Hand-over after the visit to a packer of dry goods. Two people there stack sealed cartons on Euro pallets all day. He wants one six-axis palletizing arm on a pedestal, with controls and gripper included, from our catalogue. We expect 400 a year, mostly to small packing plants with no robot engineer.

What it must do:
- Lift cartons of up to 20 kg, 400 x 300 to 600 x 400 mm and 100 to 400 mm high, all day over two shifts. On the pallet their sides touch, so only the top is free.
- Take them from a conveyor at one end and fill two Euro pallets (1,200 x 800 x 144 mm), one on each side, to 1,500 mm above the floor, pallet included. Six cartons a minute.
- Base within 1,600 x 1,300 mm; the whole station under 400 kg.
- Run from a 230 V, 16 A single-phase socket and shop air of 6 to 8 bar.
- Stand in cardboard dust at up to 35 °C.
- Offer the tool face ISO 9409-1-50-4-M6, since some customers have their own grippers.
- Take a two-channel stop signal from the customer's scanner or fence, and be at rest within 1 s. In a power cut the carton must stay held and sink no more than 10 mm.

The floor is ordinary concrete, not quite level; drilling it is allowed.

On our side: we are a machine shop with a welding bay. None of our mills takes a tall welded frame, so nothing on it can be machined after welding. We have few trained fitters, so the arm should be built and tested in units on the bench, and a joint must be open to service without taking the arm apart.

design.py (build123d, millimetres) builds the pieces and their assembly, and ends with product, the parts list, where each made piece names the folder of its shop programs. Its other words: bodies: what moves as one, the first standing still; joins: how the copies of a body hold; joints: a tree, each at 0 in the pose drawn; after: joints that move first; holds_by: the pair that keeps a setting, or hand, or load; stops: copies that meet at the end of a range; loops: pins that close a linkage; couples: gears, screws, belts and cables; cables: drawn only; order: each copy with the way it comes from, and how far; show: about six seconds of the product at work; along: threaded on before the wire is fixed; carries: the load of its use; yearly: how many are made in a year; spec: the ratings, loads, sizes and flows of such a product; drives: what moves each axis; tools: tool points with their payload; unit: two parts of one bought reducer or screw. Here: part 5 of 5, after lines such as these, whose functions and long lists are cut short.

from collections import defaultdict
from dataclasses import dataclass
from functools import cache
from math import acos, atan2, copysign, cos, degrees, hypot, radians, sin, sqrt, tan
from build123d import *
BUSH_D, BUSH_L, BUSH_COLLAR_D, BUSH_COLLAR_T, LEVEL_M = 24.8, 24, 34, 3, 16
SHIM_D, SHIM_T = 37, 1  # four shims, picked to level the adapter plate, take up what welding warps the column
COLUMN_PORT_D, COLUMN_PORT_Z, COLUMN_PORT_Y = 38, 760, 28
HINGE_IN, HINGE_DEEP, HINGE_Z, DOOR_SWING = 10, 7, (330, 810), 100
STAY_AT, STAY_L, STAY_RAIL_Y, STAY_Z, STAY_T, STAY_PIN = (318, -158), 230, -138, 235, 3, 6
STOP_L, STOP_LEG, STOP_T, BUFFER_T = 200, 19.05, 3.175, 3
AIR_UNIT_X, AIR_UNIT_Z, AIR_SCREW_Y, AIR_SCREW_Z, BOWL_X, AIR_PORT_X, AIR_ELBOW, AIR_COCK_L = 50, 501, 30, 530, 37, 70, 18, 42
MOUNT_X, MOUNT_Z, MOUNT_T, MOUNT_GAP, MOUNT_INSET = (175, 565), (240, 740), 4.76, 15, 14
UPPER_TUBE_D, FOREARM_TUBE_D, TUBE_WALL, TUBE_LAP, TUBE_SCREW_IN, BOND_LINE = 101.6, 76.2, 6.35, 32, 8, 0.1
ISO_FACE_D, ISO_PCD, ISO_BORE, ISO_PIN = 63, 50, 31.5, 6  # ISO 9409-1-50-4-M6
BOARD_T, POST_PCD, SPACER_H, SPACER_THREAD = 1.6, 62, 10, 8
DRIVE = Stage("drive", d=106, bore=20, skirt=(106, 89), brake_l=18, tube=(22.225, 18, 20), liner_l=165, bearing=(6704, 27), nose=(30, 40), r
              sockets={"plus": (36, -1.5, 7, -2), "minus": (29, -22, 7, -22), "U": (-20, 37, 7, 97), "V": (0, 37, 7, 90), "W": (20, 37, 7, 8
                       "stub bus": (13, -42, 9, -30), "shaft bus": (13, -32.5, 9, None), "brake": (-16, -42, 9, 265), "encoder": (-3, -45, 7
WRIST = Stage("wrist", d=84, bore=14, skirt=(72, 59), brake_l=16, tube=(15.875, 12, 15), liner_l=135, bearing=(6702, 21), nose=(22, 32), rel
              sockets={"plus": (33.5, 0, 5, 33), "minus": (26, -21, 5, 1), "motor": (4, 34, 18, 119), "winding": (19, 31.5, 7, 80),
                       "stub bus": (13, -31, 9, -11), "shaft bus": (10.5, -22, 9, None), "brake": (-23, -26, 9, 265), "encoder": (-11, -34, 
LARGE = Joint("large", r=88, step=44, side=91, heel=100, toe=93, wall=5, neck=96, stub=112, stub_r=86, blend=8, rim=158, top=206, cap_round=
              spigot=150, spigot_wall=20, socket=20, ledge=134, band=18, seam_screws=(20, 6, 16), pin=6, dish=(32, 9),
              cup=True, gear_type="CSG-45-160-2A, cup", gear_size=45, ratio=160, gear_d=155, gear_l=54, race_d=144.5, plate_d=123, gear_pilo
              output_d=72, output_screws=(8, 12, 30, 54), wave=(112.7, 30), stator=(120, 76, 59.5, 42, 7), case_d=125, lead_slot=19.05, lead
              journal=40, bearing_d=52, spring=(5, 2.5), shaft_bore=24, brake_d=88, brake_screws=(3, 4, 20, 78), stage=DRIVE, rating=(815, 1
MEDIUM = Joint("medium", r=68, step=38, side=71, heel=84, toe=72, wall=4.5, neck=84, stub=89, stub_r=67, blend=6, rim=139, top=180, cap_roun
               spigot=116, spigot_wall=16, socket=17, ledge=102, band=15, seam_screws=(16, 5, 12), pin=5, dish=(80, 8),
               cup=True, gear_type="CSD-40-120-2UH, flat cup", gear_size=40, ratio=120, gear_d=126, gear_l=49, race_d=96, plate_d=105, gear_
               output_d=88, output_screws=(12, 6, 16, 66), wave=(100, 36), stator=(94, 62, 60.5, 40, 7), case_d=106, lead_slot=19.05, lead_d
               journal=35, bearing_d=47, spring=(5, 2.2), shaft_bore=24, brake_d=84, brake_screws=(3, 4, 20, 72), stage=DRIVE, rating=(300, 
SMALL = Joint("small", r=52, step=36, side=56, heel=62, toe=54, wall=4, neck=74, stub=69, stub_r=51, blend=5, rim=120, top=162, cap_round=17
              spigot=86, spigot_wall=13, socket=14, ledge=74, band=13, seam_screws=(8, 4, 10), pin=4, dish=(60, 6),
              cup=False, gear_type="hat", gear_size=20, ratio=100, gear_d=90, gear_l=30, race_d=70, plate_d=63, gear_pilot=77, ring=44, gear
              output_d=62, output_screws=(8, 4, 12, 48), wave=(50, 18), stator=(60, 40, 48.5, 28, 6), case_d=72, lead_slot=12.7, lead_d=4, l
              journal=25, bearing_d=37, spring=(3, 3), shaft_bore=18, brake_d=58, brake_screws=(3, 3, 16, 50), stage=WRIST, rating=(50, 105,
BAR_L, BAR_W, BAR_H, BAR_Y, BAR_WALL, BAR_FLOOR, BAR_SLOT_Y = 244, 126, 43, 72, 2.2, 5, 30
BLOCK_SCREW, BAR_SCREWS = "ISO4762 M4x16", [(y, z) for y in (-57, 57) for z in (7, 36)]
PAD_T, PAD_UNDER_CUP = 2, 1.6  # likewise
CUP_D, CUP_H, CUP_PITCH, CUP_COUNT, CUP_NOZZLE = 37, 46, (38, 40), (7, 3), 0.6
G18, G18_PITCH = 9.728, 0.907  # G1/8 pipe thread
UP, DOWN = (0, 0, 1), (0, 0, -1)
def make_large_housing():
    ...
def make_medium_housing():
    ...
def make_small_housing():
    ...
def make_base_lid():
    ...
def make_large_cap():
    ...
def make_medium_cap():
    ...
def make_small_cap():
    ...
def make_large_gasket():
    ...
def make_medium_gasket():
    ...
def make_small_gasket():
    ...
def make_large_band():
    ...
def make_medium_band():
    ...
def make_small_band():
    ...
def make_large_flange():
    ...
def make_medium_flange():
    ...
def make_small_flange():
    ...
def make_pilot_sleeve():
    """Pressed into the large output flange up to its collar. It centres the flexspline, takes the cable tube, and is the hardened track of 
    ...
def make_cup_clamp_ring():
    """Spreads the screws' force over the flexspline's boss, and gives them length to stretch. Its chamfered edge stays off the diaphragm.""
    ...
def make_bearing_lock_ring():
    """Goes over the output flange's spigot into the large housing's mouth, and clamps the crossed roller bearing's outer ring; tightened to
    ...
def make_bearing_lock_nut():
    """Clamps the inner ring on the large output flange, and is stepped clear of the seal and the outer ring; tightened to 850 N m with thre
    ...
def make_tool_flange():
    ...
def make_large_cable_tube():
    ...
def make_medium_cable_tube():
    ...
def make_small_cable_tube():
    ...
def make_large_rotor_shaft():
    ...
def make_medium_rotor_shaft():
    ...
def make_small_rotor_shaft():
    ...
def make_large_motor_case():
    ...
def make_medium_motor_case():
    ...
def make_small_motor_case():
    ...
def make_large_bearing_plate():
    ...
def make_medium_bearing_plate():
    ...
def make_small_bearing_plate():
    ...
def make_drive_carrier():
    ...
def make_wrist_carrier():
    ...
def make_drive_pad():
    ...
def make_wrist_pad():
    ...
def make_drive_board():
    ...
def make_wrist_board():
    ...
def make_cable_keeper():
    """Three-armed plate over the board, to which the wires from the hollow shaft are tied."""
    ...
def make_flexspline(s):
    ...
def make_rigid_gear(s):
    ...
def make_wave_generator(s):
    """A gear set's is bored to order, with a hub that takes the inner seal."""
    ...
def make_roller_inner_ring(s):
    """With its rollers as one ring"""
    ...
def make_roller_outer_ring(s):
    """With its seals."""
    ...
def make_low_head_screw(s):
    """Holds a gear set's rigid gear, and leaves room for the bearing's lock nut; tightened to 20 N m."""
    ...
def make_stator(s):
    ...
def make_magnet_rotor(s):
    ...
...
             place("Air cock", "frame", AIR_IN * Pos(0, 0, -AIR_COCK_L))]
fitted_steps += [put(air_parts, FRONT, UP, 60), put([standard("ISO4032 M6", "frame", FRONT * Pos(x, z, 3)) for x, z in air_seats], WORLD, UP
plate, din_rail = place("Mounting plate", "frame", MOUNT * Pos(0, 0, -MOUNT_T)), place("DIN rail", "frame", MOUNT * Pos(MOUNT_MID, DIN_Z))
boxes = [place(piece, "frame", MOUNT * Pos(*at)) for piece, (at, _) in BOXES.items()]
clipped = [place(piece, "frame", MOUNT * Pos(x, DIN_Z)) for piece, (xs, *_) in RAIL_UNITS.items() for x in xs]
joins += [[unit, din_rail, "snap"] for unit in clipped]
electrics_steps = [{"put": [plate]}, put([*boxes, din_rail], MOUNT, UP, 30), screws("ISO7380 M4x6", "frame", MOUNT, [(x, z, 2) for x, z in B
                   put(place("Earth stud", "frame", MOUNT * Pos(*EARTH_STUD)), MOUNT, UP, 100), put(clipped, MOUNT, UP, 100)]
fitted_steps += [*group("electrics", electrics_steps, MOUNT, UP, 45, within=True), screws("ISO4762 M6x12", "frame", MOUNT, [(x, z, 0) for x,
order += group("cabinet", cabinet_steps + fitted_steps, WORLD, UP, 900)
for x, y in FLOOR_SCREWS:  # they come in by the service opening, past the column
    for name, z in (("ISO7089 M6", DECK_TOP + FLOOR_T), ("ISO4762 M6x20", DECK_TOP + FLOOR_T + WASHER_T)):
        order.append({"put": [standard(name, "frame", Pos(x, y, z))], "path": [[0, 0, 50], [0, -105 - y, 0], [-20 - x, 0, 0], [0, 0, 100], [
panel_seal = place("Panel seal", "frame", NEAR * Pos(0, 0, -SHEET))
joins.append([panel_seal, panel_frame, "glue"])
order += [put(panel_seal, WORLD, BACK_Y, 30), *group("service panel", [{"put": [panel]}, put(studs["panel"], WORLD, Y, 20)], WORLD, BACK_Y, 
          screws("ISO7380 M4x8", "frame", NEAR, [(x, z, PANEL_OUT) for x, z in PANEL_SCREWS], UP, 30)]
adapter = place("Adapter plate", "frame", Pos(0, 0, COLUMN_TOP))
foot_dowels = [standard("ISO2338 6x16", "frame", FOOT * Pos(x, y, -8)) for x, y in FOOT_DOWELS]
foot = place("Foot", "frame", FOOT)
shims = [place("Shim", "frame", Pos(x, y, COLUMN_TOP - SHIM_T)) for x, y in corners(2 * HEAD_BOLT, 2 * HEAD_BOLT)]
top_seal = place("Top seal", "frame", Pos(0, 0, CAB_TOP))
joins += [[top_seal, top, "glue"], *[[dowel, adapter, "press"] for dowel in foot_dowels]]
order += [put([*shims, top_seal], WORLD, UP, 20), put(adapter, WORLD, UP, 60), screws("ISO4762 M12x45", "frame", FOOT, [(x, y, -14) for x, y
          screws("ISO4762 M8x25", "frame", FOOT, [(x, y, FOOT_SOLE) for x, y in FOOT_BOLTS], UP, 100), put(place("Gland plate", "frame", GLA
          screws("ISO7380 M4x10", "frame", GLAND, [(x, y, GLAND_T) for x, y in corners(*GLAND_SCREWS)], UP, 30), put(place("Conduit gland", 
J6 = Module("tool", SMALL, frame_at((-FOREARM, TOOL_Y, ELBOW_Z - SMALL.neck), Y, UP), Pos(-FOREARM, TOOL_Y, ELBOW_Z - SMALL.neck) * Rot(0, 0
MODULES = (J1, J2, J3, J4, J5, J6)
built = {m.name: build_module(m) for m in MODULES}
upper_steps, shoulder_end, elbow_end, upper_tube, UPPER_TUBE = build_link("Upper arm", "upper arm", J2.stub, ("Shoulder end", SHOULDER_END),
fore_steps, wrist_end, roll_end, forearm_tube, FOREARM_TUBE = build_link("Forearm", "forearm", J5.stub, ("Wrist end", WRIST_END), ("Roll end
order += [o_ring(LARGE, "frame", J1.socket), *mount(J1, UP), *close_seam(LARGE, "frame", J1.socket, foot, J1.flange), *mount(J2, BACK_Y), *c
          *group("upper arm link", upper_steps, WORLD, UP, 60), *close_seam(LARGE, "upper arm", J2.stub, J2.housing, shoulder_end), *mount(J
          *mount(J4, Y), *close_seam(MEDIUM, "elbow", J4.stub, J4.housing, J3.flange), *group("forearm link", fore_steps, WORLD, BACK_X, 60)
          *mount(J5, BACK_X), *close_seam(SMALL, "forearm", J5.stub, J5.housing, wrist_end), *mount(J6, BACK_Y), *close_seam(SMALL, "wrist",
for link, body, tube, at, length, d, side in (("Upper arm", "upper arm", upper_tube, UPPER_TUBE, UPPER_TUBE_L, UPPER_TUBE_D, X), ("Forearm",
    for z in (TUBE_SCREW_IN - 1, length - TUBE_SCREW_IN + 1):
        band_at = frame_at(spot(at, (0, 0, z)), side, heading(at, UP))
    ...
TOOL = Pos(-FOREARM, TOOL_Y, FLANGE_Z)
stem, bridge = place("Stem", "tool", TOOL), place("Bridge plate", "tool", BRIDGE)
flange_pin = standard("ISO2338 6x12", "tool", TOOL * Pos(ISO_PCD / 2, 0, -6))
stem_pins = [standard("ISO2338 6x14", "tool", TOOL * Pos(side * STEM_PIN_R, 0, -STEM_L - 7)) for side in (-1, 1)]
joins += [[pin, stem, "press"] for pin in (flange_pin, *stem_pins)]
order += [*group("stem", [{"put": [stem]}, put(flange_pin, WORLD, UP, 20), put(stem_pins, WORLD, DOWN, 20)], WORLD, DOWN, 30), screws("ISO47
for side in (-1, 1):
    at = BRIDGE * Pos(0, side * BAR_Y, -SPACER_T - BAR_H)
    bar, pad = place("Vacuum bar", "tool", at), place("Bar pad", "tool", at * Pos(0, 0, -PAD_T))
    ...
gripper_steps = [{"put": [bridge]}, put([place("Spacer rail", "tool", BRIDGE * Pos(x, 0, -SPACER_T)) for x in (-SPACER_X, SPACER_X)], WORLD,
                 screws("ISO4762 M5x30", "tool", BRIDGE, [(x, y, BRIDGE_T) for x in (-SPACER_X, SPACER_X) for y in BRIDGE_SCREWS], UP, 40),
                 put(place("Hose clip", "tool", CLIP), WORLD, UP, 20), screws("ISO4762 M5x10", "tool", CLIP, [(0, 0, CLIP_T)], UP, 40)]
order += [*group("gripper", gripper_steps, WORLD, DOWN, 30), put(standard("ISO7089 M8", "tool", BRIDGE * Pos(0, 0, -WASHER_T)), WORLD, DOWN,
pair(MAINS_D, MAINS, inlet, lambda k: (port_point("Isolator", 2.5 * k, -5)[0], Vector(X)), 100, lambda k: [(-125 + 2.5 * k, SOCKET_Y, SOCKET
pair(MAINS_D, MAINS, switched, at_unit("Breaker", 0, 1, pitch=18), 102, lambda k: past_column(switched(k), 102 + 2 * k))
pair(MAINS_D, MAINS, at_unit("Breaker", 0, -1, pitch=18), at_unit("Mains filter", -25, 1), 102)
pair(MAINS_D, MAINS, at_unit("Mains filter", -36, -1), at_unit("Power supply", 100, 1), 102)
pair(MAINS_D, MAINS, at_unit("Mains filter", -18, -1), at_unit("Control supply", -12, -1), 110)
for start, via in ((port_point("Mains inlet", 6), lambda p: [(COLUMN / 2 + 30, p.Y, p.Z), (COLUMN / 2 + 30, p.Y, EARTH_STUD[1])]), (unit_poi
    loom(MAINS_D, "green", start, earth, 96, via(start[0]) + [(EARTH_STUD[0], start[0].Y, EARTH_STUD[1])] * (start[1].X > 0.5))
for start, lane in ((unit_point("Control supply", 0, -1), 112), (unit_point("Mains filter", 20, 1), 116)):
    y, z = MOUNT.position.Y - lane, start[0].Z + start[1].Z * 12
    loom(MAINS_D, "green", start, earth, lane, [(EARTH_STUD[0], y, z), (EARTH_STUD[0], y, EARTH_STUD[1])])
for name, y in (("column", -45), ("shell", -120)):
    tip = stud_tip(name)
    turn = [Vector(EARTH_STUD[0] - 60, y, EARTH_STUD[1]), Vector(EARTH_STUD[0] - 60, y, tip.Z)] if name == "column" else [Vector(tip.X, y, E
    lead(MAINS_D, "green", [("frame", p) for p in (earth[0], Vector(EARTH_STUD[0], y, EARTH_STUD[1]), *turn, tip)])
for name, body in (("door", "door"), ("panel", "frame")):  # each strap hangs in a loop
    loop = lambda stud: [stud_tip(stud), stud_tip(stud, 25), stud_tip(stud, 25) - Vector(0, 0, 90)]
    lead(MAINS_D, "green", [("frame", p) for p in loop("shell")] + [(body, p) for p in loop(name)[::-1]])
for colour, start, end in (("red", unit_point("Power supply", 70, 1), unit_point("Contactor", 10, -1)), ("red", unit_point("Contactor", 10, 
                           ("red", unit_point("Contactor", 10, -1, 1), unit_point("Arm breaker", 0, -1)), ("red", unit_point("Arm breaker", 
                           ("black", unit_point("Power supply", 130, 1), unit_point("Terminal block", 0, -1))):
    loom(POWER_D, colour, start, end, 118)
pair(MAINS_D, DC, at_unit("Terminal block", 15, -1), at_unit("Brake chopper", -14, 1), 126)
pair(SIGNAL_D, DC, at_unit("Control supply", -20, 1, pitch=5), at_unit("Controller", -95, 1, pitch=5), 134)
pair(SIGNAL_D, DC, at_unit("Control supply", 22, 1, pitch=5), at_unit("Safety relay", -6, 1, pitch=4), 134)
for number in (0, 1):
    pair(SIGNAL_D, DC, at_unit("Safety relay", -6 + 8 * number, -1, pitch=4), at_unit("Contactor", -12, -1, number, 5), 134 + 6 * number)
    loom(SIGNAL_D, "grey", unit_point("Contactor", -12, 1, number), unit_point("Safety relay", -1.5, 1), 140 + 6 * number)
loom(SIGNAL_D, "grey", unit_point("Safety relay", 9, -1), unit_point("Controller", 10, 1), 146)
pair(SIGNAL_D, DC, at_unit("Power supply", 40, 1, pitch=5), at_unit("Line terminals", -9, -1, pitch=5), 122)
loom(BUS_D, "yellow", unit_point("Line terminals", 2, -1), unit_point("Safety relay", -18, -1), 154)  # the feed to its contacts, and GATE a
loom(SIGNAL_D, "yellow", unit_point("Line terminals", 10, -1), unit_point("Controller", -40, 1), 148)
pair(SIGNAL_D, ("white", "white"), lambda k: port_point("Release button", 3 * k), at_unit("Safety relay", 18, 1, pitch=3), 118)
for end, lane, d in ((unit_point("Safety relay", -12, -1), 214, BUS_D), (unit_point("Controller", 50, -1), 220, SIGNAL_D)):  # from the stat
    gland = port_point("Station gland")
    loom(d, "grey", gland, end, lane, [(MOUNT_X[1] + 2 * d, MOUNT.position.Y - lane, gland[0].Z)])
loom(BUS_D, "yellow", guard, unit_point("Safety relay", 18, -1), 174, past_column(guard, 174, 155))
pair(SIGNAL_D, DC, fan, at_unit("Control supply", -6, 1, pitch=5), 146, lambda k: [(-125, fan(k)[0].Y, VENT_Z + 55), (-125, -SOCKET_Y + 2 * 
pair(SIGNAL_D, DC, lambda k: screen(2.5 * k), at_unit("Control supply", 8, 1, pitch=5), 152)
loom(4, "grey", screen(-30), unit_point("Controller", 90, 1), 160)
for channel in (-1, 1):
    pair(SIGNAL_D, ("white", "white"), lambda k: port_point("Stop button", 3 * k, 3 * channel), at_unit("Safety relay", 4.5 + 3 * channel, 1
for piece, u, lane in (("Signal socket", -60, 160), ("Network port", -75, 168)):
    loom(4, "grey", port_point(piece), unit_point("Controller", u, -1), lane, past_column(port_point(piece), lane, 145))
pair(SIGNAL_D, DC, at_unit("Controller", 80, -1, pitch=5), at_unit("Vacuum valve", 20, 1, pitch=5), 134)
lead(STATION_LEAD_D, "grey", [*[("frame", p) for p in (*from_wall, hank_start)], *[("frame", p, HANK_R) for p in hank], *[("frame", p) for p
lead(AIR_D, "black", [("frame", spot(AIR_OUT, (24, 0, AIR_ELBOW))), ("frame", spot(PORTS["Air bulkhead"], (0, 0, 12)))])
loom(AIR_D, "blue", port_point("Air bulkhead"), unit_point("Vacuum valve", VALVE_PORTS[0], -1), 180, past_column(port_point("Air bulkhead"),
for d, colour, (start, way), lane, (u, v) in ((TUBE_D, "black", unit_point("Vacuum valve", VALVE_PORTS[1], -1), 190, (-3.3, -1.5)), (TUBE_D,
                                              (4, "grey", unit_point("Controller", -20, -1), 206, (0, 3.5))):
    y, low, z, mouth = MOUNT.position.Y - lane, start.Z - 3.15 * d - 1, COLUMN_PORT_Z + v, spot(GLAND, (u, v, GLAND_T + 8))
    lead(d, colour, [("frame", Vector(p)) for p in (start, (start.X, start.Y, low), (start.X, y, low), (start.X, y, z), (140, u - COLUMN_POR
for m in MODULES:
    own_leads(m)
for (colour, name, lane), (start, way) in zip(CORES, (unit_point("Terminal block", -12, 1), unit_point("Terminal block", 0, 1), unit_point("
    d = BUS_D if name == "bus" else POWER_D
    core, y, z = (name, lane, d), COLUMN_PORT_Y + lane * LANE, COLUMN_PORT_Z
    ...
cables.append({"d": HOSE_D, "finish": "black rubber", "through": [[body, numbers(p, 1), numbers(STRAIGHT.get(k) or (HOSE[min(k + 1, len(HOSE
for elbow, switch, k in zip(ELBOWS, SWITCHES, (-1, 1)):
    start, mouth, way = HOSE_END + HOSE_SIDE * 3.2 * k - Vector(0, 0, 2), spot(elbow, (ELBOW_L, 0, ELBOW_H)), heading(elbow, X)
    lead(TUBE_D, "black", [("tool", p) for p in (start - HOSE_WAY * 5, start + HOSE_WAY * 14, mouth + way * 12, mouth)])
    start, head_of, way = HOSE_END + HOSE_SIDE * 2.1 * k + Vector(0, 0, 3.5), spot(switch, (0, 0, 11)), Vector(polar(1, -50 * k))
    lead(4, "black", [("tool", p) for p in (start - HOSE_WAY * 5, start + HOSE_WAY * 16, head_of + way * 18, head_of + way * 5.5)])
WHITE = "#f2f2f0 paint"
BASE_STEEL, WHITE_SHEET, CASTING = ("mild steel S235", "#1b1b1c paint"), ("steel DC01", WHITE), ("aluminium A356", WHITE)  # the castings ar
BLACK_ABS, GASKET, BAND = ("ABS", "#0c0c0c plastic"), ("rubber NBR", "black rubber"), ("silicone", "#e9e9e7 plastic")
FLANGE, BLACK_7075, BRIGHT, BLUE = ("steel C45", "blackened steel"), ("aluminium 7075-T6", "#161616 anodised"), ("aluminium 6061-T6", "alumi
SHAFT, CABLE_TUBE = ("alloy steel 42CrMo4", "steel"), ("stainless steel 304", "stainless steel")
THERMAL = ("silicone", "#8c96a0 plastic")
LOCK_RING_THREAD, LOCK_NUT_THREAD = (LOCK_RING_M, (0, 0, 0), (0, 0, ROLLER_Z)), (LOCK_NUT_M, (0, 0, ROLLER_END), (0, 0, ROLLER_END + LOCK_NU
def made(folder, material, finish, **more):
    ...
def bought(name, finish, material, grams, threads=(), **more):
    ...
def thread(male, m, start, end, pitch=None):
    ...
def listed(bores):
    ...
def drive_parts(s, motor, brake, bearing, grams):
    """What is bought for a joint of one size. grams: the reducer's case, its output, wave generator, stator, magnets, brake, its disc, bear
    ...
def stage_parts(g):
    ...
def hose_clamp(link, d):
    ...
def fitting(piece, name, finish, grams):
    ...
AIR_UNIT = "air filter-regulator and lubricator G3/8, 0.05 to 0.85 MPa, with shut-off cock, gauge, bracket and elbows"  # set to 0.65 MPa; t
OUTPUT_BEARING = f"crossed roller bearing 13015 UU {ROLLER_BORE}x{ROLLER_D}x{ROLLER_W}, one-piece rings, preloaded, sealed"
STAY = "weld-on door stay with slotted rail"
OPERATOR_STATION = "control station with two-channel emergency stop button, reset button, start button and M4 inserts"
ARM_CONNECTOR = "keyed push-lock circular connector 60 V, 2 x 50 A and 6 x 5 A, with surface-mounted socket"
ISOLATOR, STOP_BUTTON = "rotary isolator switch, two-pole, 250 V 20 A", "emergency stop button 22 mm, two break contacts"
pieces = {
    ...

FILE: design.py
    "Large rotor shaft": made("large_rotor_shaft", *SHAFT),
    "Large motor case": made("large_motor_case", *BRIGHT),
    "Large bearing plate": made("large_bearing_plate", *BRIGHT),
    "Medium housing": made("medium_housing", *CASTING),
    "Medium cap": made("medium_cap", *BLACK_ABS),
    "Medium cap gasket": made("medium_gasket", *GASKET),
    "Medium band": made("medium_band", *BAND),
    "Medium output flange": made("medium_flange", *FLANGE),
    "Medium cable tube": made("medium_cable_tube", *CABLE_TUBE),
    "Medium rotor shaft": made("medium_rotor_shaft", *SHAFT),
    "Medium motor case": made("medium_motor_case", *BRIGHT),
    "Medium bearing plate": made("medium_bearing_plate", *BRIGHT),
    "Small housing": made("small_housing", *CASTING),
    "Small cap": made("small_cap", *BLACK_ABS),
    "Small cap gasket": made("small_gasket", *GASKET),
    "Small band": made("small_band", *BAND),
    "Small output flange": made("small_flange", *FLANGE),
    "Small cable tube": made("small_cable_tube", *CABLE_TUBE),
    "Small rotor shaft": made("small_rotor_shaft", *SHAFT),
    "Small motor case": made("small_motor_case", *BRIGHT),
    "Small bearing plate": made("small_bearing_plate", *BRIGHT),
    "Drive board": made("drive_board", "FR4", "green plastic"),
    "Cable keeper": made("cable_keeper", "aluminium 5052-H32", "aluminium"),
    "Shoulder end": made("shoulder_end", *CASTING),
    "Upper arm tube": made("upper_arm_tube", "aluminium 6061-T6", WHITE),
    "Elbow end": made("elbow_end", *CASTING),
    "Roll end": made("roll_end", *CASTING),
    "Forearm tube": made("forearm_tube", "aluminium 6061-T6", WHITE),
    "Wrist end": made("wrist_end", *CASTING),
    "Tool flange": made("tool_flange", *BLACK_7075),
    "Stem": made("stem", *BLACK_7075),
    "Bridge plate": made("bridge_plate", *BRIGHT),
    "Spacer rail": made("spacer_rail", *BRIGHT),
    "Vacuum bar": made("vacuum_bar", "aluminium 6063-T6", "aluminium"),
    "Inlet block": made("inlet_block", *BLUE),
    "Blind block": made("blind_block", *BLUE),
    "End gasket": made("end_gasket", *GASKET),
    "Bar pad": made("bar_pad", *GASKET),
    "Wrist board": made("wrist_board", "FR4", "green plastic"),
    "Drive carrier": made("drive_carrier", *BRIGHT),
    "Wrist carrier": made("wrist_carrier", *BRIGHT),
    "Drive pad": made("drive_pad", *THERMAL),
    "Wrist pad": made("wrist_pad", *THERMAL),
    "Pilot sleeve": made("pilot_sleeve", *SHAFT),
    "Cup clamp ring": made("cup_clamp_ring", *FLANGE),
    "Bearing lock ring": made("bearing_lock_ring", *FLANGE, threads=[thread(True, *LOCK_RING_THREAD)]),
    "Bearing lock nut": made("bearing_lock_nut", *FLANGE, threads=[thread(False, *LOCK_NUT_THREAD)]),
    "Output bearing inner ring": bought(OUTPUT_BEARING, "steel", "steel", 370),
    "Output bearing outer ring": bought(OUTPUT_BEARING, "steel", "steel", 350),
    **drive_parts(LARGE, "2300 W, 7.3 Nm rated at 3000 rpm, 18 Nm peak", "11 W, 7 Nm", 61808, (1150, 210, 940, 1540, 560, 560, 70, 33)),
    **drive_parts(MEDIUM, "1350 W, 3.6 Nm rated at 3600 rpm, 9 Nm peak", "9 W, 4 Nm", 61807, (1350, 1650, 600, 860, 300, 470, 50, 29)),
    **drive_parts(SMALL, "250 W, 0.75 Nm rated at 3000 rpm, 1.9 Nm peak", "5 W, 1.2 Nm", 61805, (420, 290, 100, 230, 70, 170, 25, 22)),
    **stage_parts(DRIVE),
    **stage_parts(WRIST),
    "Encoder reader": bought("dual absolute encoder read head, 19 bit, with battery-free turn counter, 3.3 V, with M3 inserts", "#14502a plastic", "PBT-GF30", 14, listed(reader_threads())),
    "Spacer": bought(f"hexagon spacer M3x{SPACER_H}, male and female", "brass", "brass", 2, [thread(True, 3, (0, 0, 0), (0, 0, -SPACER_THREAD)), thread(False, 3, (0, 0, SPACER_H), (0, 0, SPACER_H - 7))]),
    "Shim": bought(f"shim washer 13x{SHIM_D}, from a set of 0.5 to 1.5 mm", "steel", "steel", 7),
    "Door seal": bought("self-adhesive cabinet door seal with lip", "black rubber", "foam", 20),

    "Top seal": bought(f"self-adhesive foam strip, {BUFFER_T} mm thick", "black rubber", "foam", 3),
    "Panel seal": bought(f"self-adhesive foam strip, {BUFFER_T} mm thick", "black rubber", "foam", 8),
    "Conduit gland": bought("conduit gland M20 for 20 mm hose", "black plastic", "PA6", 14, [thread(True, 20, (0, 0, 0), (0, 0, -9))]),
    "Hose clip": bought("P-clip for 20 mm hose, M5", "black plastic", "PA6", 3),
    **hose_clamp("Upper arm", UPPER_TUBE_D),
    **hose_clamp("Forearm", FOREARM_TUBE_D),
    "Suction cup": bought(f"bellows suction cup {CUP_D} mm with G1/8 nipple and {CUP_NOZZLE} mm flow nozzle", "#07936a plastic", "silicone", 13, [thread(True, G18, (0, 0, 0), (0, 0, PAD_UNDER_CUP + BAR_FLOOR))]),
    "Ejector": bought("multi-stage vacuum ejector, 5.5 bar, 140 Nl/min, with silencers and face seals", "dark grey plastic", "PA6-GF30", 110),
    "Slot nut": bought("slot nut M5 for slot 8", "zinc steel", "steel", 6, [thread(False, 5, (0, 0, -0.3), (0, 0, 0.3 - SLOT_DEEP))]),
    "Push-in elbow": bought("push-in elbow G1/8 for 6 mm tube", "black plastic", "brass", 14, [thread(True, G18, (0, 0, 0), (0, 0, -6))]),
    "Vacuum switch": bought("vacuum switch M5, 24 V, PNP, with side lead", "black plastic", "brass", 8, [thread(True, 5, (0, 0, 0), (0, 0, -5))]),
    "Levelling foot": bought("levelling foot M16x60 with hexagon socket and locking patch", "blackened steel", "steel", 190, [thread(True, LEVEL_M, (0, 0, 8), (0, 0, 60))]),
    "Weld standoff": bought(f"weld standoff M6x{MOUNT_GAP}", WHITE, "mild steel S235", 14, [thread(False, 6, (0, 0, 0), (0, 0, MOUNT_GAP))]),
    "Earth stud": bought("earth stud M5 with serrated lock washer, ring lugs and nut", "brass", "brass", 6, [thread(True, 5, (0, 0, 0), (0, 0, -5))]),
    "Earth weld stud": bought("earth weld stud M5 with serrated lock washer, ring lugs and nut", "copper", "mild steel S235", 6),
    "Stay rail": bought(STAY, WHITE, "mild steel S235", 290),
    "Stay arm": bought(STAY, WHITE, "mild steel S235", 92),
    "Stay bracket": bought(STAY, WHITE, "mild steel S235", 22),
    "Door buffer": bought(f"self-adhesive foam strip, {BUFFER_T} mm thick", "black rubber", "foam", 1),
    "Grommet": bought(f"grommet for a {COLUMN_PORT_D} mm hole", "black rubber", "rubber EPDM", 4),
    "DIN rail": bought("DIN rail 35x7.5", "zinc steel", "steel", 110),
    "Hinge hook": bought("concealed weld-on cabinet hinge", WHITE, "mild steel S235", 50),
    "Hinge leaf": bought("concealed weld-on cabinet hinge", WHITE, "mild steel S235", 16),
    "Latch": bought("flush swing-handle cam latch with key lock and detent", "black plastic", "zinc", 130, listed(latch_threads())),
    "Latch cam": bought("flush swing-handle cam latch with key lock and detent", "zinc steel", "steel", 22),
    "Filter fan": bought("filter fan 150 mm, 24 V 5 W, with M4 inserts", "#e4e6e4 plastic", "ABS V0", 420, listed(vent_threads())),
    "Outlet filter": bought("outlet filter 150 mm, with M4 inserts", "#e4e6e4 plastic", "ABS V0", 150, listed(vent_threads())),
    "Touch panel": bought("touch panel 7 inch, 24 V 6 W, with M4 inserts", "#202428 plastic", "PC-ABS V0", 600, listed(screen_threads())),
    "Air unit": bought(AIR_UNIT, "#dcdcd8 paint", "aluminium A380", 620),
    "Regulator knob": bought(AIR_UNIT, "#b4b4b2 plastic", "acetal (POM)", 30),
    "Gauge": bought(AIR_UNIT, "black plastic", "steel", 50),
    "Gauge dial": bought(AIR_UNIT, "#dfeaf0 plastic", "PC", 4),
    "Bowl guard": bought(AIR_UNIT, "#dcdcd8 paint", "aluminium A380", 60),
    "Bowl": bought(AIR_UNIT, "#2a2c2e plastic", "PC", 35),
    "Air elbow": bought(AIR_UNIT, "black plastic", "brass", 30),
    "Air cock": bought(AIR_UNIT, "#dcdcd8 paint", "aluminium", 45),
    "Power supply": bought("enclosed power supply 230 V AC to 48 V DC, 3000 W, cooled by its own fans", "aluminium", "aluminium", 4000),
    "Brake chopper": bought("shunt regulator 54 V with 200 W resistor", "#c9a227 paint", "aluminium", 650),
    "Controller": bought("robot controller 24 V 30 W, with CAN, Ethernet and 16 + 16 inputs and outputs", "dark grey paint", "aluminium", 1500),
    "Mains filter": bought("mains filter 250 V 16 A, in an insulating housing", "grey plastic", "PA6 V0", 240),
    "Vacuum valve": bought("latching solenoid valve 24 V 2 W, G1/4, with push-in fittings", "light grey paint", "aluminium", 220),
    "Breaker": bought("circuit breaker two-pole C16, 230 V", "white plastic", "PA6 V0", 230),
    "Arm breaker": bought("electronic DC circuit breaker 60 V 32 A with soft start, opens in 3 s at 40 A and in 0.5 s at 60 A", "white plastic", "PA6 V0", 120),
    "Control supply": bought("DIN rail power supply 230 V AC to 24 V DC, 120 W", "aluminium", "aluminium", 600),
    "Safety relay": bought("programmable safety relay 24 V, PL d, two-channel inputs for stop and guard, reset, timed contacts 60 V 2 A", "yellow plastic", "PA6 V0", 380),
    "Contactor": bought("DC contactor 80 A, coil 24 V, with mirror contact", "dark grey plastic", "PA6 V0", 480),
    "Terminal block": bought("distribution terminal block 100 A", "grey plastic", "PA6 V0", 140),
    "Line terminals": bought("terminal group with two 2 A fuses and four through terminals", "grey plastic", "PA6 V0", 70),
    **fitting("Mains inlet", "round mains inlet 250 V 16 A with cap", "black plastic", 70),
    **fitting("Signal socket", "round signal socket, 19 pins, with cap", "black plastic", 70),
    **fitting("Network port", "round Ethernet panel port", "black plastic", 15),
    **fitting("Isolator", ISOLATOR, "black plastic", 30),
    "Isolator contacts": bought(ISOLATOR, "dark grey plastic", "PA6 V0", 80),
    **fitting("Air bulkhead", "air bulkhead union for 8 mm tube", "black plastic", 30),
    **fitting("Stop button", STOP_BUTTON, "red plastic", 40),
    "Stop button contacts": bought(STOP_BUTTON, "dark grey plastic", "PA6 V0", 35),
    "Operator station": bought(OPERATOR_STATION, "yellow plastic", "PC-ABS V0", 330, listed(station_threads())),
    "Station stop": bought(OPERATOR_STATION, "red plastic", "PA6", 25),
    "Reset button": bought(OPERATOR_STATION, "blue plastic", "PA6", 8),
    "Start button": bought(OPERATOR_STATION, "green plastic", "PA6", 8),
    **fitting("Station gland", "cable gland M16 for a 6 mm lead", "black plastic", 9),
    "Arm socket": bought(ARM_CONNECTOR, "dark grey plastic", "PA6 V0", 75),
    "Arm plug": bought(ARM_CONNECTOR, "black plastic", "PA6 V0", 55),
    **fitting("Release button", "key switch 22 mm, spring return, two make contacts", "black plastic", 55),
    **{f"Lock nut M{m}": bought(f"lock nut M{m}x{PORT_PITCH}", "zinc steel", "brass", m // 2, [thread(False, m, (0, 0, 0), (0, 0, 5), PORT_PITCH)]) for m in (16, 22, 30)},
    "Low head screw": bought("low head socket cap screw DIN 6912 M{1}x{2}, class 010.9".format(*LARGE.gear_screws), "blackened steel", "steel", 19,
                             [thread(True, LARGE.gear_screws[1], (0, 0, 0), (0, 0, -LARGE.gear_screws[2]))]),
    **{piece: {"bought": name, "finish": "steel" if "Dowel" in piece else "zinc steel" if name == BLOCK_SCREW else "blackened steel"} for piece, name in STANDARD.items()},
}


def copies(piece, shape):
    return [at * shape for at in places[piece]]


if __name__ == "__main__":
    assembly = Compound(children=[
        *copies("Deck", make_deck()),  # Deck
        *copies("Deck rail", make_deck_rail()),  # Deck rail
        *copies("Seat plate", make_seat_plate()),  # Seat plate
        *copies("Front outrigger", make_front_outrigger()),  # Front outrigger
        *copies("Rear outrigger", make_rear_outrigger()),  # Rear outrigger
        *copies("Outrigger cap", make_outrigger_cap()),  # Outrigger cap
        *copies("Foot bush", make_foot_bush()),  # Foot bush
        *copies("Floor bracket", make_floor_bracket()),  # Floor bracket
        *copies("Column sole", make_column_sole()),  # Column sole
        *copies("Column", make_column()),  # Column
        *copies("Column head", make_column_head()),  # Column head
        *copies("Adapter plate", make_adapter_plate()),  # Adapter plate
        *copies("Front shell", make_front_shell()),  # Front shell
        *copies("Back shell", make_back_shell()),  # Back shell
        *copies("Cabinet top", make_cabinet_top()),  # Cabinet top
        *copies("Floor frame", make_floor_frame()),  # Floor frame
        *copies("Panel frame", make_panel_frame()),  # Panel frame
        *copies("Service panel", make_service_panel()),  # Service panel
        *copies("Door", make_door()),  # Door
        *copies("Door stop", make_door_stop()),  # Door stop
        *copies("Mounting plate", make_mounting_plate()),  # Mounting plate
        *copies("Foot", make_foot()),  # Foot
        *copies("Gland plate", make_gland_plate()),  # Gland plate
        *copies("Base lid", make_base_lid()),  # Base lid
        *copies("Large housing", make_large_housing()),  # Large housing
        *copies("Large cap", make_large_cap()),  # Large cap
        *copies("Large cap gasket", make_large_gasket()),  # Large cap gasket
        *copies("Large band", make_large_band()),  # Large band
        *copies("Large output flange", make_large_flange()),  # Large output flange
        *copies("Large cable tube", make_large_cable_tube()),  # Large cable tube
        *copies("Large rotor shaft", make_large_rotor_shaft()),  # Large rotor shaft
        *copies("Large motor case", make_large_motor_case()),  # Large motor case
        *copies("Large bearing plate", make_large_bearing_plate()),  # Large bearing plate
        *copies("Pilot sleeve", make_pilot_sleeve()),  # Pilot sleeve
        *copies("Cup clamp ring", make_cup_clamp_ring()),  # Cup clamp ring
        *copies("Bearing lock ring", make_bearing_lock_ring()),  # Bearing lock ring
        *copies("Bearing lock nut", make_bearing_lock_nut()),  # Bearing lock nut
        *copies("Medium housing", make_medium_housing()),  # Medium housing
        *copies("Medium cap", make_medium_cap()),  # Medium cap
        *copies("Medium cap gasket", make_medium_gasket()),  # Medium cap gasket
        *copies("Medium band", make_medium_band()),  # Medium band
        *copies("Medium output flange", make_medium_flange()),  # Medium output flange
        *copies("Medium cable tube", make_medium_cable_tube()),  # Medium cable tube
        *copies("Medium rotor shaft", make_medium_rotor_shaft()),  # Medium rotor shaft
        *copies("Medium motor case", make_medium_motor_case()),  # Medium motor case
        *copies("Medium bearing plate", make_medium_bearing_plate()),  # Medium bearing plate
        *copies("Small housing", make_small_housing()),  # Small housing
        *copies("Small cap", make_small_cap()),  # Small cap
        *copies("Small cap gasket", make_small_gasket()),  # Small cap gasket
        *copies("Small band", make_small_band()),  # Small band
        *copies("Small output flange", make_small_flange()),  # Small output flange
        *copies("Small cable tube", make_small_cable_tube()),  # Small cable tube
        *copies("Small rotor shaft", make_small_rotor_shaft()),  # Small rotor shaft
        *copies("Small motor case", make_small_motor_case()),  # Small motor case
        *copies("Small bearing plate", make_small_bearing_plate()),  # Small bearing plate
        *copies("Drive board", make_drive_board()),  # Drive board
        *copies("Drive carrier", make_drive_carrier()),  # Drive carrier
        *copies("Drive pad", make_drive_pad()),  # Drive pad
        *copies("Drive tube bearing inner ring", make_inner_ring(*tube_bearing(DRIVE))),  # Drive tube bearing inner ring
        *copies("Drive tube bearing outer ring", make_outer_ring(*tube_bearing(DRIVE))),  # Drive tube bearing outer ring
        *copies("Drive inner seal", make_lip_seal(*DRIVE.nose)),  # Drive inner seal
        *copies("Drive tube liner", make_tube_liner(DRIVE)),  # Drive tube liner
        *copies("Wrist board", make_wrist_board()),  # Wrist board
        *copies("Wrist carrier", make_wrist_carrier()),  # Wrist carrier
        *copies("Wrist pad", make_wrist_pad()),  # Wrist pad
        *copies("Wrist tube bearing inner ring", make_inner_ring(*tube_bearing(WRIST))),  # Wrist tube bearing inner ring
        *copies("Wrist tube bearing outer ring", make_outer_ring(*tube_bearing(WRIST))),  # Wrist tube bearing outer ring
        *copies("Wrist inner seal", make_lip_seal(*WRIST.nose)),  # Wrist inner seal
        *copies("Wrist tube liner", make_tube_liner(WRIST)),  # Wrist tube liner
        *copies("Cable keeper", make_cable_keeper()),  # Cable keeper
        *copies("Shoulder end", make_shoulder_end()),  # Shoulder end
        *copies("Upper arm tube", make_upper_arm_tube()),  # Upper arm tube
        *copies("Elbow end", make_elbow_end()),  # Elbow end
        *copies("Roll end", make_roll_end()),  # Roll end
        *copies("Forearm tube", make_forearm_tube()),  # Forearm tube
        *copies("Wrist end", make_wrist_end()),  # Wrist end
        *copies("Tool flange", make_tool_flange()),  # Tool flange
        *copies("Stem", make_stem()),  # Stem
        *copies("Bridge plate", make_bridge_plate()),  # Bridge plate
        *copies("Spacer rail", make_spacer_rail()),  # Spacer rail
        *copies("Vacuum bar", make_vacuum_bar()),  # Vacuum bar
        *copies("Inlet block", make_inlet_block()),  # Inlet block
        *copies("Blind block", make_blind_block()),  # Blind block
        *copies("End gasket", make_end_gasket()),  # End gasket
        *copies("Bar pad", make_bar_pad()),  # Bar pad
        *copies("Large flexspline", make_flexspline(LARGE)),  # Large flexspline
        *copies("Large rigid gear", make_rigid_gear(LARGE)),  # Large rigid gear
        *copies("Large wave generator", make_wave_generator(LARGE)),  # Large wave generator
        *copies("Output bearing inner ring", make_roller_inner_ring(LARGE)),  # Output bearing inner ring
        *copies("Output bearing outer ring", make_roller_outer_ring(LARGE)),  # Output bearing outer ring
        *copies("Large stator", make_stator(LARGE)),  # Large stator
        *copies("Large magnet rotor", make_magnet_rotor(LARGE)),  # Large magnet rotor
        *copies("Large bearing inner ring", make_inner_ring(*rotor_bearing(LARGE))),  # Large bearing inner ring
        *copies("Large bearing outer ring", make_outer_ring(*rotor_bearing(LARGE))),  # Large bearing outer ring
        *copies("Large wave spring", make_wave_spring(LARGE)),  # Large wave spring
        *copies("Large lip seal", make_lip_seal(LARGE.journal, LARGE.bearing_d)),  # Large lip seal
        *copies("Large brake", make_brake_body(LARGE)),  # Large brake
        *copies("Large brake disc", make_brake_disc(LARGE)),  # Large brake disc
        *copies("Large motor encoder ring", make_motor_ring(LARGE)),  # Large motor encoder ring
        *copies("Large output encoder ring", make_output_ring(LARGE)),  # Large output encoder ring
        *copies("Large O-ring", make_o_ring(LARGE)),  # Large O-ring
        *copies("Large pull dowel", make_pull_dowel(LARGE)),  # Large pull dowel
        *copies("Medium flexspline", make_flexspline(MEDIUM)),  # Medium flexspline
        *copies("Medium rigid gear", make_rigid_gear(MEDIUM)),  # Medium rigid gear
        *copies("Medium wave generator", make_wave_generator(MEDIUM)),  # Medium wave generator
        *copies("Medium stator", make_stator(MEDIUM)),  # Medium stator
        *copies("Medium magnet rotor", make_magnet_rotor(MEDIUM)),  # Medium magnet rotor
        *copies("Medium bearing inner ring", make_inner_ring(*rotor_bearing(MEDIUM))),  # Medium bearing inner ring
        *copies("Medium bearing outer ring", make_outer_ring(*rotor_bearing(MEDIUM))),  # Medium bearing outer ring
        *copies("Medium wave spring", make_wave_spring(MEDIUM)),  # Medium wave spring
        *copies("Medium lip seal", make_lip_seal(MEDIUM.journal, MEDIUM.bearing_d)),  # Medium lip seal
        *copies("Medium brake", make_brake_body(MEDIUM)),  # Medium brake
        *copies("Medium brake disc", make_brake_disc(MEDIUM)),  # Medium brake disc
        *copies("Medium motor encoder ring", make_motor_ring(MEDIUM)),  # Medium motor encoder ring
        *copies("Medium output encoder ring", make_output_ring(MEDIUM)),  # Medium output encoder ring
        *copies("Medium O-ring", make_o_ring(MEDIUM)),  # Medium O-ring
        *copies("Medium pull dowel", make_pull_dowel(MEDIUM)),  # Medium pull dowel
        *copies("Small flexspline", make_flexspline(SMALL)),  # Small flexspline
        *copies("Small rigid gear", make_rigid_gear(SMALL)),  # Small rigid gear
        *copies("Small wave generator", make_wave_generator(SMALL)),  # Small wave generator
        *copies("Small stator", make_stator(SMALL)),  # Small stator
        *copies("Small magnet rotor", make_magnet_rotor(SMALL)),  # Small magnet rotor
        *copies("Small bearing inner ring", make_inner_ring(*rotor_bearing(SMALL))),  # Small bearing inner ring
        *copies("Small bearing outer ring", make_outer_ring(*rotor_bearing(SMALL))),  # Small bearing outer ring
        *copies("Small wave spring", make_wave_spring(SMALL)),  # Small wave spring
        *copies("Small lip seal", make_lip_seal(SMALL.journal, SMALL.bearing_d)),  # Small lip seal
        *copies("Small brake", make_brake_body(SMALL)),  # Small brake
        *copies("Small brake disc", make_brake_disc(SMALL)),  # Small brake disc
        *copies("Small motor encoder ring", make_motor_ring(SMALL)),  # Small motor encoder ring
        *copies("Small output encoder ring", make_output_ring(SMALL)),  # Small output encoder ring
        *copies("Small O-ring", make_o_ring(SMALL)),  # Small O-ring
        *copies("Small pull dowel", make_pull_dowel(SMALL)),  # Small pull dowel
        *copies("Encoder reader", make_encoder_reader()),  # Encoder reader
        *copies("Spacer", make_spacer()),  # Spacer
        *copies("Conduit gland", make_conduit_gland()),  # Conduit gland
        *copies("Hose clip", make_hose_clip()),  # Hose clip

        *copies("Upper arm band liner", make_band_liner(UPPER_TUBE_D)),  # Upper arm band liner
        *copies("Upper arm hose band", make_hose_band(UPPER_TUBE_D)),  # Upper arm hose band
        *copies("Upper arm hose holder", make_hose_holder(UPPER_TUBE_D)),  # Upper arm hose holder
        *copies("Forearm band liner", make_band_liner(FOREARM_TUBE_D)),  # Forearm band liner
        *copies("Forearm hose band", make_hose_band(FOREARM_TUBE_D)),  # Forearm hose band
        *copies("Forearm hose holder", make_hose_holder(FOREARM_TUBE_D)),  # Forearm hose holder
        *copies("Suction cup", make_cup()),  # Suction cup
        *copies("Ejector", make_ejector()),  # Ejector
        *copies("Slot nut", make_slot_nut()),  # Slot nut
        *copies("Push-in elbow", make_push_in_elbow()),  # Push-in elbow
        *copies("Vacuum switch", make_vacuum_switch()),  # Vacuum switch
        *copies("Levelling foot", make_levelling_foot()),  # Levelling foot
        *copies("Weld standoff", make_weld_standoff()),  # Weld standoff
        *copies("DIN rail", make_din_rail()),  # DIN rail
        *copies("Earth stud", make_earth_stud()),  # Earth stud
        *copies("Earth weld stud", make_earth_stud(welded=True)),  # Earth weld stud
        *copies("Grommet", make_grommet()),  # Grommet
        *copies("Stay rail", make_stay_rail()),  # Stay rail
        *copies("Stay arm", make_stay_arm()),  # Stay arm
        *copies("Stay bracket", make_stay_bracket()),  # Stay bracket
        *copies("Door buffer", make_door_buffer()),  # Door buffer
        *copies("Door seal", make_door_seal()),  # Door seal
        *copies("Top seal", make_top_seal()),  # Top seal
        *copies("Panel seal", make_panel_seal()),  # Panel seal
        *copies("Shim", make_shim()),  # Shim
        *copies("Hinge hook", make_hinge_hook()),  # Hinge hook
        *copies("Hinge leaf", make_hinge_leaf()),  # Hinge leaf
        *copies("Latch", make_latch_body()),  # Latch
        *copies("Latch cam", make_latch_cam()),  # Latch cam
        *copies("Filter fan", make_vent(fan=True)),  # Filter fan
        *copies("Outlet filter", make_vent(fan=False)),  # Outlet filter
        *copies("Touch panel", make_touch_panel()),  # Touch panel
        *copies("Air unit", make_air_unit()),  # Air unit
        *copies("Regulator knob", make_regulator_knob()),  # Regulator knob
        *copies("Gauge", make_gauge_case()),  # Gauge
        *copies("Gauge dial", make_gauge_dial()),  # Gauge dial
        *copies("Bowl guard", make_bowl_guard()),  # Bowl guard
        *copies("Bowl", make_bowl()),  # Bowl
        *copies("Air elbow", make_air_elbow()),  # Air elbow
        *copies("Air cock", make_air_cock()),  # Air cock
        *copies("Isolator contacts", make_switch_block("Isolator")),  # Isolator contacts
        *copies("Stop button contacts", make_switch_block("Stop button")),  # Stop button contacts
        *copies("Power supply", make_box("Power supply")),  # Power supply
        *copies("Brake chopper", make_box("Brake chopper")),  # Brake chopper
        *copies("Controller", make_box("Controller")),  # Controller
        *copies("Mains filter", make_box("Mains filter")),  # Mains filter
        *copies("Vacuum valve", make_box("Vacuum valve")),  # Vacuum valve
        *copies("Breaker", make_rail_unit("Breaker")),  # Breaker
        *copies("Control supply", make_rail_unit("Control supply")),  # Control supply
        *copies("Safety relay", make_rail_unit("Safety relay")),  # Safety relay
        *copies("Line terminals", make_rail_unit("Line terminals")),  # Line terminals
        *copies("Contactor", make_rail_unit("Contactor")),  # Contactor
        *copies("Terminal block", make_rail_unit("Terminal block")),  # Terminal block
        *copies("Arm breaker", make_rail_unit("Arm breaker")),  # Arm breaker
        *copies("Mains inlet", make_fitting("Mains inlet")),  # Mains inlet
        *copies("Signal socket", make_fitting("Signal socket")),  # Signal socket
        *copies("Network port", make_fitting("Network port")),  # Network port
        *copies("Isolator", make_fitting("Isolator")),  # Isolator
        *copies("Air bulkhead", make_fitting("Air bulkhead")),  # Air bulkhead
        *copies("Stop button", make_fitting("Stop button")),  # Stop button
        *copies("Operator station", make_station()),  # Operator station
        *copies("Station stop", make_station_button("Station stop")),  # Station stop
        *copies("Reset button", make_station_button("Reset button")),  # Reset button
        *copies("Start button", make_station_button("Start button")),  # Start button
        *copies("Station gland", make_fitting("Station gland")),  # Station gland
        *copies("Arm socket", make_arm_socket()),  # Arm socket
        *copies("Arm plug", make_arm_plug()),  # Arm plug
        *copies("Release button", make_fitting("Release button")),  # Release button
        *copies("Lock nut M16", make_lock_nut(16)),  # Lock nut M16
        *copies("Lock nut M22", make_lock_nut(22)),  # Lock nut M22
        *copies("Lock nut M30", make_lock_nut(30)),  # Lock nut M30
        *copies("Button screw M4x6", make_standard("ISO7380 M4x6")),  # Button screw M4x6
        *copies("Button screw M4x8", make_standard("ISO7380 M4x8")),  # Button screw M4x8
        *copies("Button screw M4x10", make_standard("ISO7380 M4x10")),  # Button screw M4x10
        *copies("Button screw M5x12", make_standard("ISO7380 M5x12")),  # Button screw M5x12
        *copies("Button screw M6x12", make_standard("ISO7380 M6x12")),  # Button screw M6x12
        *copies("Button screw M6x16", make_standard("ISO7380 M6x16")),  # Button screw M6x16
        *copies("Cap screw M3x6", make_standard("ISO4762 M3x6")),  # Cap screw M3x6
        *copies("Cap screw M3x10", make_standard("ISO4762 M3x10")),  # Cap screw M3x10
        *copies("Cap screw M3x16", make_standard("ISO4762 M3x16")),  # Cap screw M3x16
        *copies("Cap screw M3x20", make_standard("ISO4762 M3x20")),  # Cap screw M3x20
        *copies("Cap screw M3x30", make_standard("ISO4762 M3x30")),  # Cap screw M3x30
        *copies("Cap screw M3x35", make_standard("ISO4762 M3x35")),  # Cap screw M3x35
        *copies("Cap screw M3x40", make_standard("ISO4762 M3x40")),  # Cap screw M3x40
        *copies("Cap screw M4x10", make_standard("ISO4762 M4x10")),  # Cap screw M4x10
        *copies("Cap screw M4x12", make_standard("ISO4762 M4x12")),  # Cap screw M4x12
        *copies("Cap screw M4x16", make_standard("ISO4762 M4x16")),  # Cap screw M4x16
        *copies("Cap screw M4x20", make_standard("ISO4762 M4x20")),  # Cap screw M4x20
        *copies("Cap screw M5x10", make_standard("ISO4762 M5x10")),  # Cap screw M5x10
        *copies("Cap screw M5x30", make_standard("ISO4762 M5x30")),  # Cap screw M5x30
        *copies("Cap screw M5x50", make_standard("ISO4762 M5x50")),  # Cap screw M5x50
        *copies("Cap screw M6x12", make_standard("ISO4762 M6x12")),  # Cap screw M6x12
        *copies("Cap screw M6x16", make_standard("ISO4762 M6x16")),  # Cap screw M6x16
        *copies("Cap screw M6x20", make_standard("ISO4762 M6x20")),  # Cap screw M6x20
        *copies("Cap screw M8x16", make_standard("ISO4762 M8x16")),  # Cap screw M8x16
        *copies("Cap screw M8x25", make_standard("ISO4762 M8x25")),  # Cap screw M8x25
        *copies("Low head screw", make_low_head_screw(LARGE)),  # Low head screw
        *copies("Cap screw M12x30", make_standard("ISO4762 M12x30")),  # Cap screw M12x30
        *copies("Cap screw M12x40", make_standard("ISO4762 M12x40")),  # Cap screw M12x40
        *copies("Cap screw M12x45", make_standard("ISO4762 M12x45")),  # Cap screw M12x45
        *copies("Countersunk screw M4x12", make_standard("ISO10642 M4x12")),  # Countersunk screw M4x12
        *copies("Set screw M2.5x3", make_standard("ISO4026 M2.5x3")),  # Set screw M2.5x3
        *copies("Dowel 6x12", make_standard("ISO2338 6x12")),  # Dowel 6x12
        *copies("Dowel 6x14", make_standard("ISO2338 6x14")),  # Dowel 6x14
        *copies("Dowel 6x16", make_standard("ISO2338 6x16")),  # Dowel 6x16
        *copies("Nut M6", make_standard("ISO4032 M6")),  # Nut M6
        *copies("Washer M6", make_standard("ISO7089 M6")),  # Washer M6
        *copies("Washer M8", make_standard("ISO7089 M8")),  # Washer M8
    ])

# Each axis: the body that it stands on, the body that it moves, its direction and its range from the pose as drawn.
# These are the bare arm's own ranges. The station is delivered with narrower ones locked in its controller, which keep the gripper off the forearm and spare the hose and the leads:
# base 150 degrees each way, roll 90 and tool 180; shoulder -30 to 115, elbow -90 to 65 and pitch -135 to 35, which reaches every place on both pallets.
# Within them the controller's model of arm, gripper and cabinet refuses any path that would bring two of them together.
# The hose is fast at the gland and the clip only, and its three loops share 2270 mm. Drawn taut round the arm with bends of three diameters, they need 970 + 630 + 490
# at the lowest rear place (base 150, shoulder 110, elbow 25, pitch -135) with roll and tool at their limits
AXES = {"base": ("frame", "shoulder", UP, (-360, 360)), "shoulder": ("shoulder", "upper arm", BACK_Y, (-360, 360)), "elbow": ("upper arm", "elbow", BACK_Y, (-258, 78)),
        "roll": ("elbow", "forearm", BACK_X, (-360, 360)), "pitch": ("forearm", "wrist", BACK_Y, (-360, 360)), "tool": ("wrist", "tool", UP, (-360, 360))}


def pose(base, shoulder, elbow, tool, roll=0):
    """The pitch joint keeps the cups level."""
    return {"base": base, "shoulder": shoulder, "elbow": elbow, "roll": roll, "pitch": -shoulder - elbow, "tool": tool}


product = {
    "name": "Palletizing cobot on a cabinet pedestal",
    "yearly": 400,
    "pieces": pieces,
    "bodies": dict(bodies),
    "joins": joins,
    "joints": [
        *[{"name": m.name, "type": "hinge", "on": AXES[m.name][0], "moves": AXES[m.name][1], "at": numbers(m.frame.position), "axis": AXES[m.name][2], "range": AXES[m.name][3]} for m in MODULES],
        *[{"name": m.name + " rotor", "type": "hinge", "on": m.case, "moves": m.name + " rotor", "at": numbers(m.frame.position), "axis": AXES[m.name][2]} for m in MODULES],
        {"name": "door", "type": "hinge", "on": "frame", "moves": "door", "at": [*HINGE_AT, HINGE_Z[0]], "axis": DOWN, "range": [0, DOOR_SWING], "after": {"latch": 90}, "holds_by": "hand"},
        {"name": "latch", "type": "hinge", "on": "door", "moves": "latch", "at": numbers(spot(LATCH, (0, CAM_Y, 0))), "axis": Y, "range": [0, 90], "holds_by": [latch, cam]},  # by the detent inside it
        {"name": "stay", "type": "hinge", "on": "door", "moves": "stay", "at": [*STAY_AT, STAY_Z], "axis": UP},
    ],
    "stops": [{"joint": "door", "at": 0, "between": [door, buffer]}, {"joint": "door", "at": DOOR_SWING, "between": stay[:2]}],
    "loops": [{"between": ["frame", "stay"], "type": "slot", "at": [round(stay_pin_x(0), 3), STAY_RAIL_Y, STAY_Z], "axis": UP, "along": X}],
    # With the flexspline held, a strain wave gear turns one more than its nominal ratio; with the rigid gear held, it turns the other way
    "couples": [{"follows": m.name + " rotor", "drive": m.name, "ratio": (-m.s.ratio if m.s.cup else m.s.ratio + 1) * (1 if m.case == AXES[m.name][0] else -1),
                 "between": [m.wave, m.gear_output if m.case == AXES[m.name][0] else m.gear_case], "unit": True} for m in MODULES],
    "drives": [{"joint": m.name, "by": [m.stator, m.magnets], "rated": m.s.rating[0], "peak": m.s.rating[1], "speed": m.s.rating[2], "brake": True} for m in MODULES],
    "tools": [{"on": J6.flange, "at": numbers(TOOL.position), "payload_kg": 20}],
    "carries": [{"on": ["Vacuum bar-1", "Vacuum bar-2"], "newtons": 200}],  # the carton hangs on the cups
    "cables": cables,
    "order": order,
    "show": [{"move": pose(0, 36, 14, 0), "seconds": 1.1}, {"move": pose(0, 12, 4, 0, roll=12), "seconds": 0.7}, {"move": pose(85, 20, 10, -90), "seconds": 1.2}, {"move": pose(85, 58, 16, -180), "seconds": 0.9},
             {"move": pose(20, 10, 0, -20, roll=-12), "seconds": 1.4}, {"move": pose(-85, 48, 18, 180), "seconds": 1.7}, {"move": pose(0, 0, 0, 0), "seconds": 1.5}],
    "spec": {"grams": 340000, "volts": 230, "watts": 3000, "mates": [[J6.flange, f"PCD {ISO_PCD}"]],
             "loads": [{"joint": m.name, "newton_metres": m.s.rating[1]} for m in MODULES],
             "flows": [{"of": "air", "bar": 6.5, "in": numbers(spot(AIR_IN, (22, 0, AIR_ELBOW))), "out": numbers(spot(AIR_OUT, (22, 0, AIR_ELBOW))), "bore": 5}]},
}
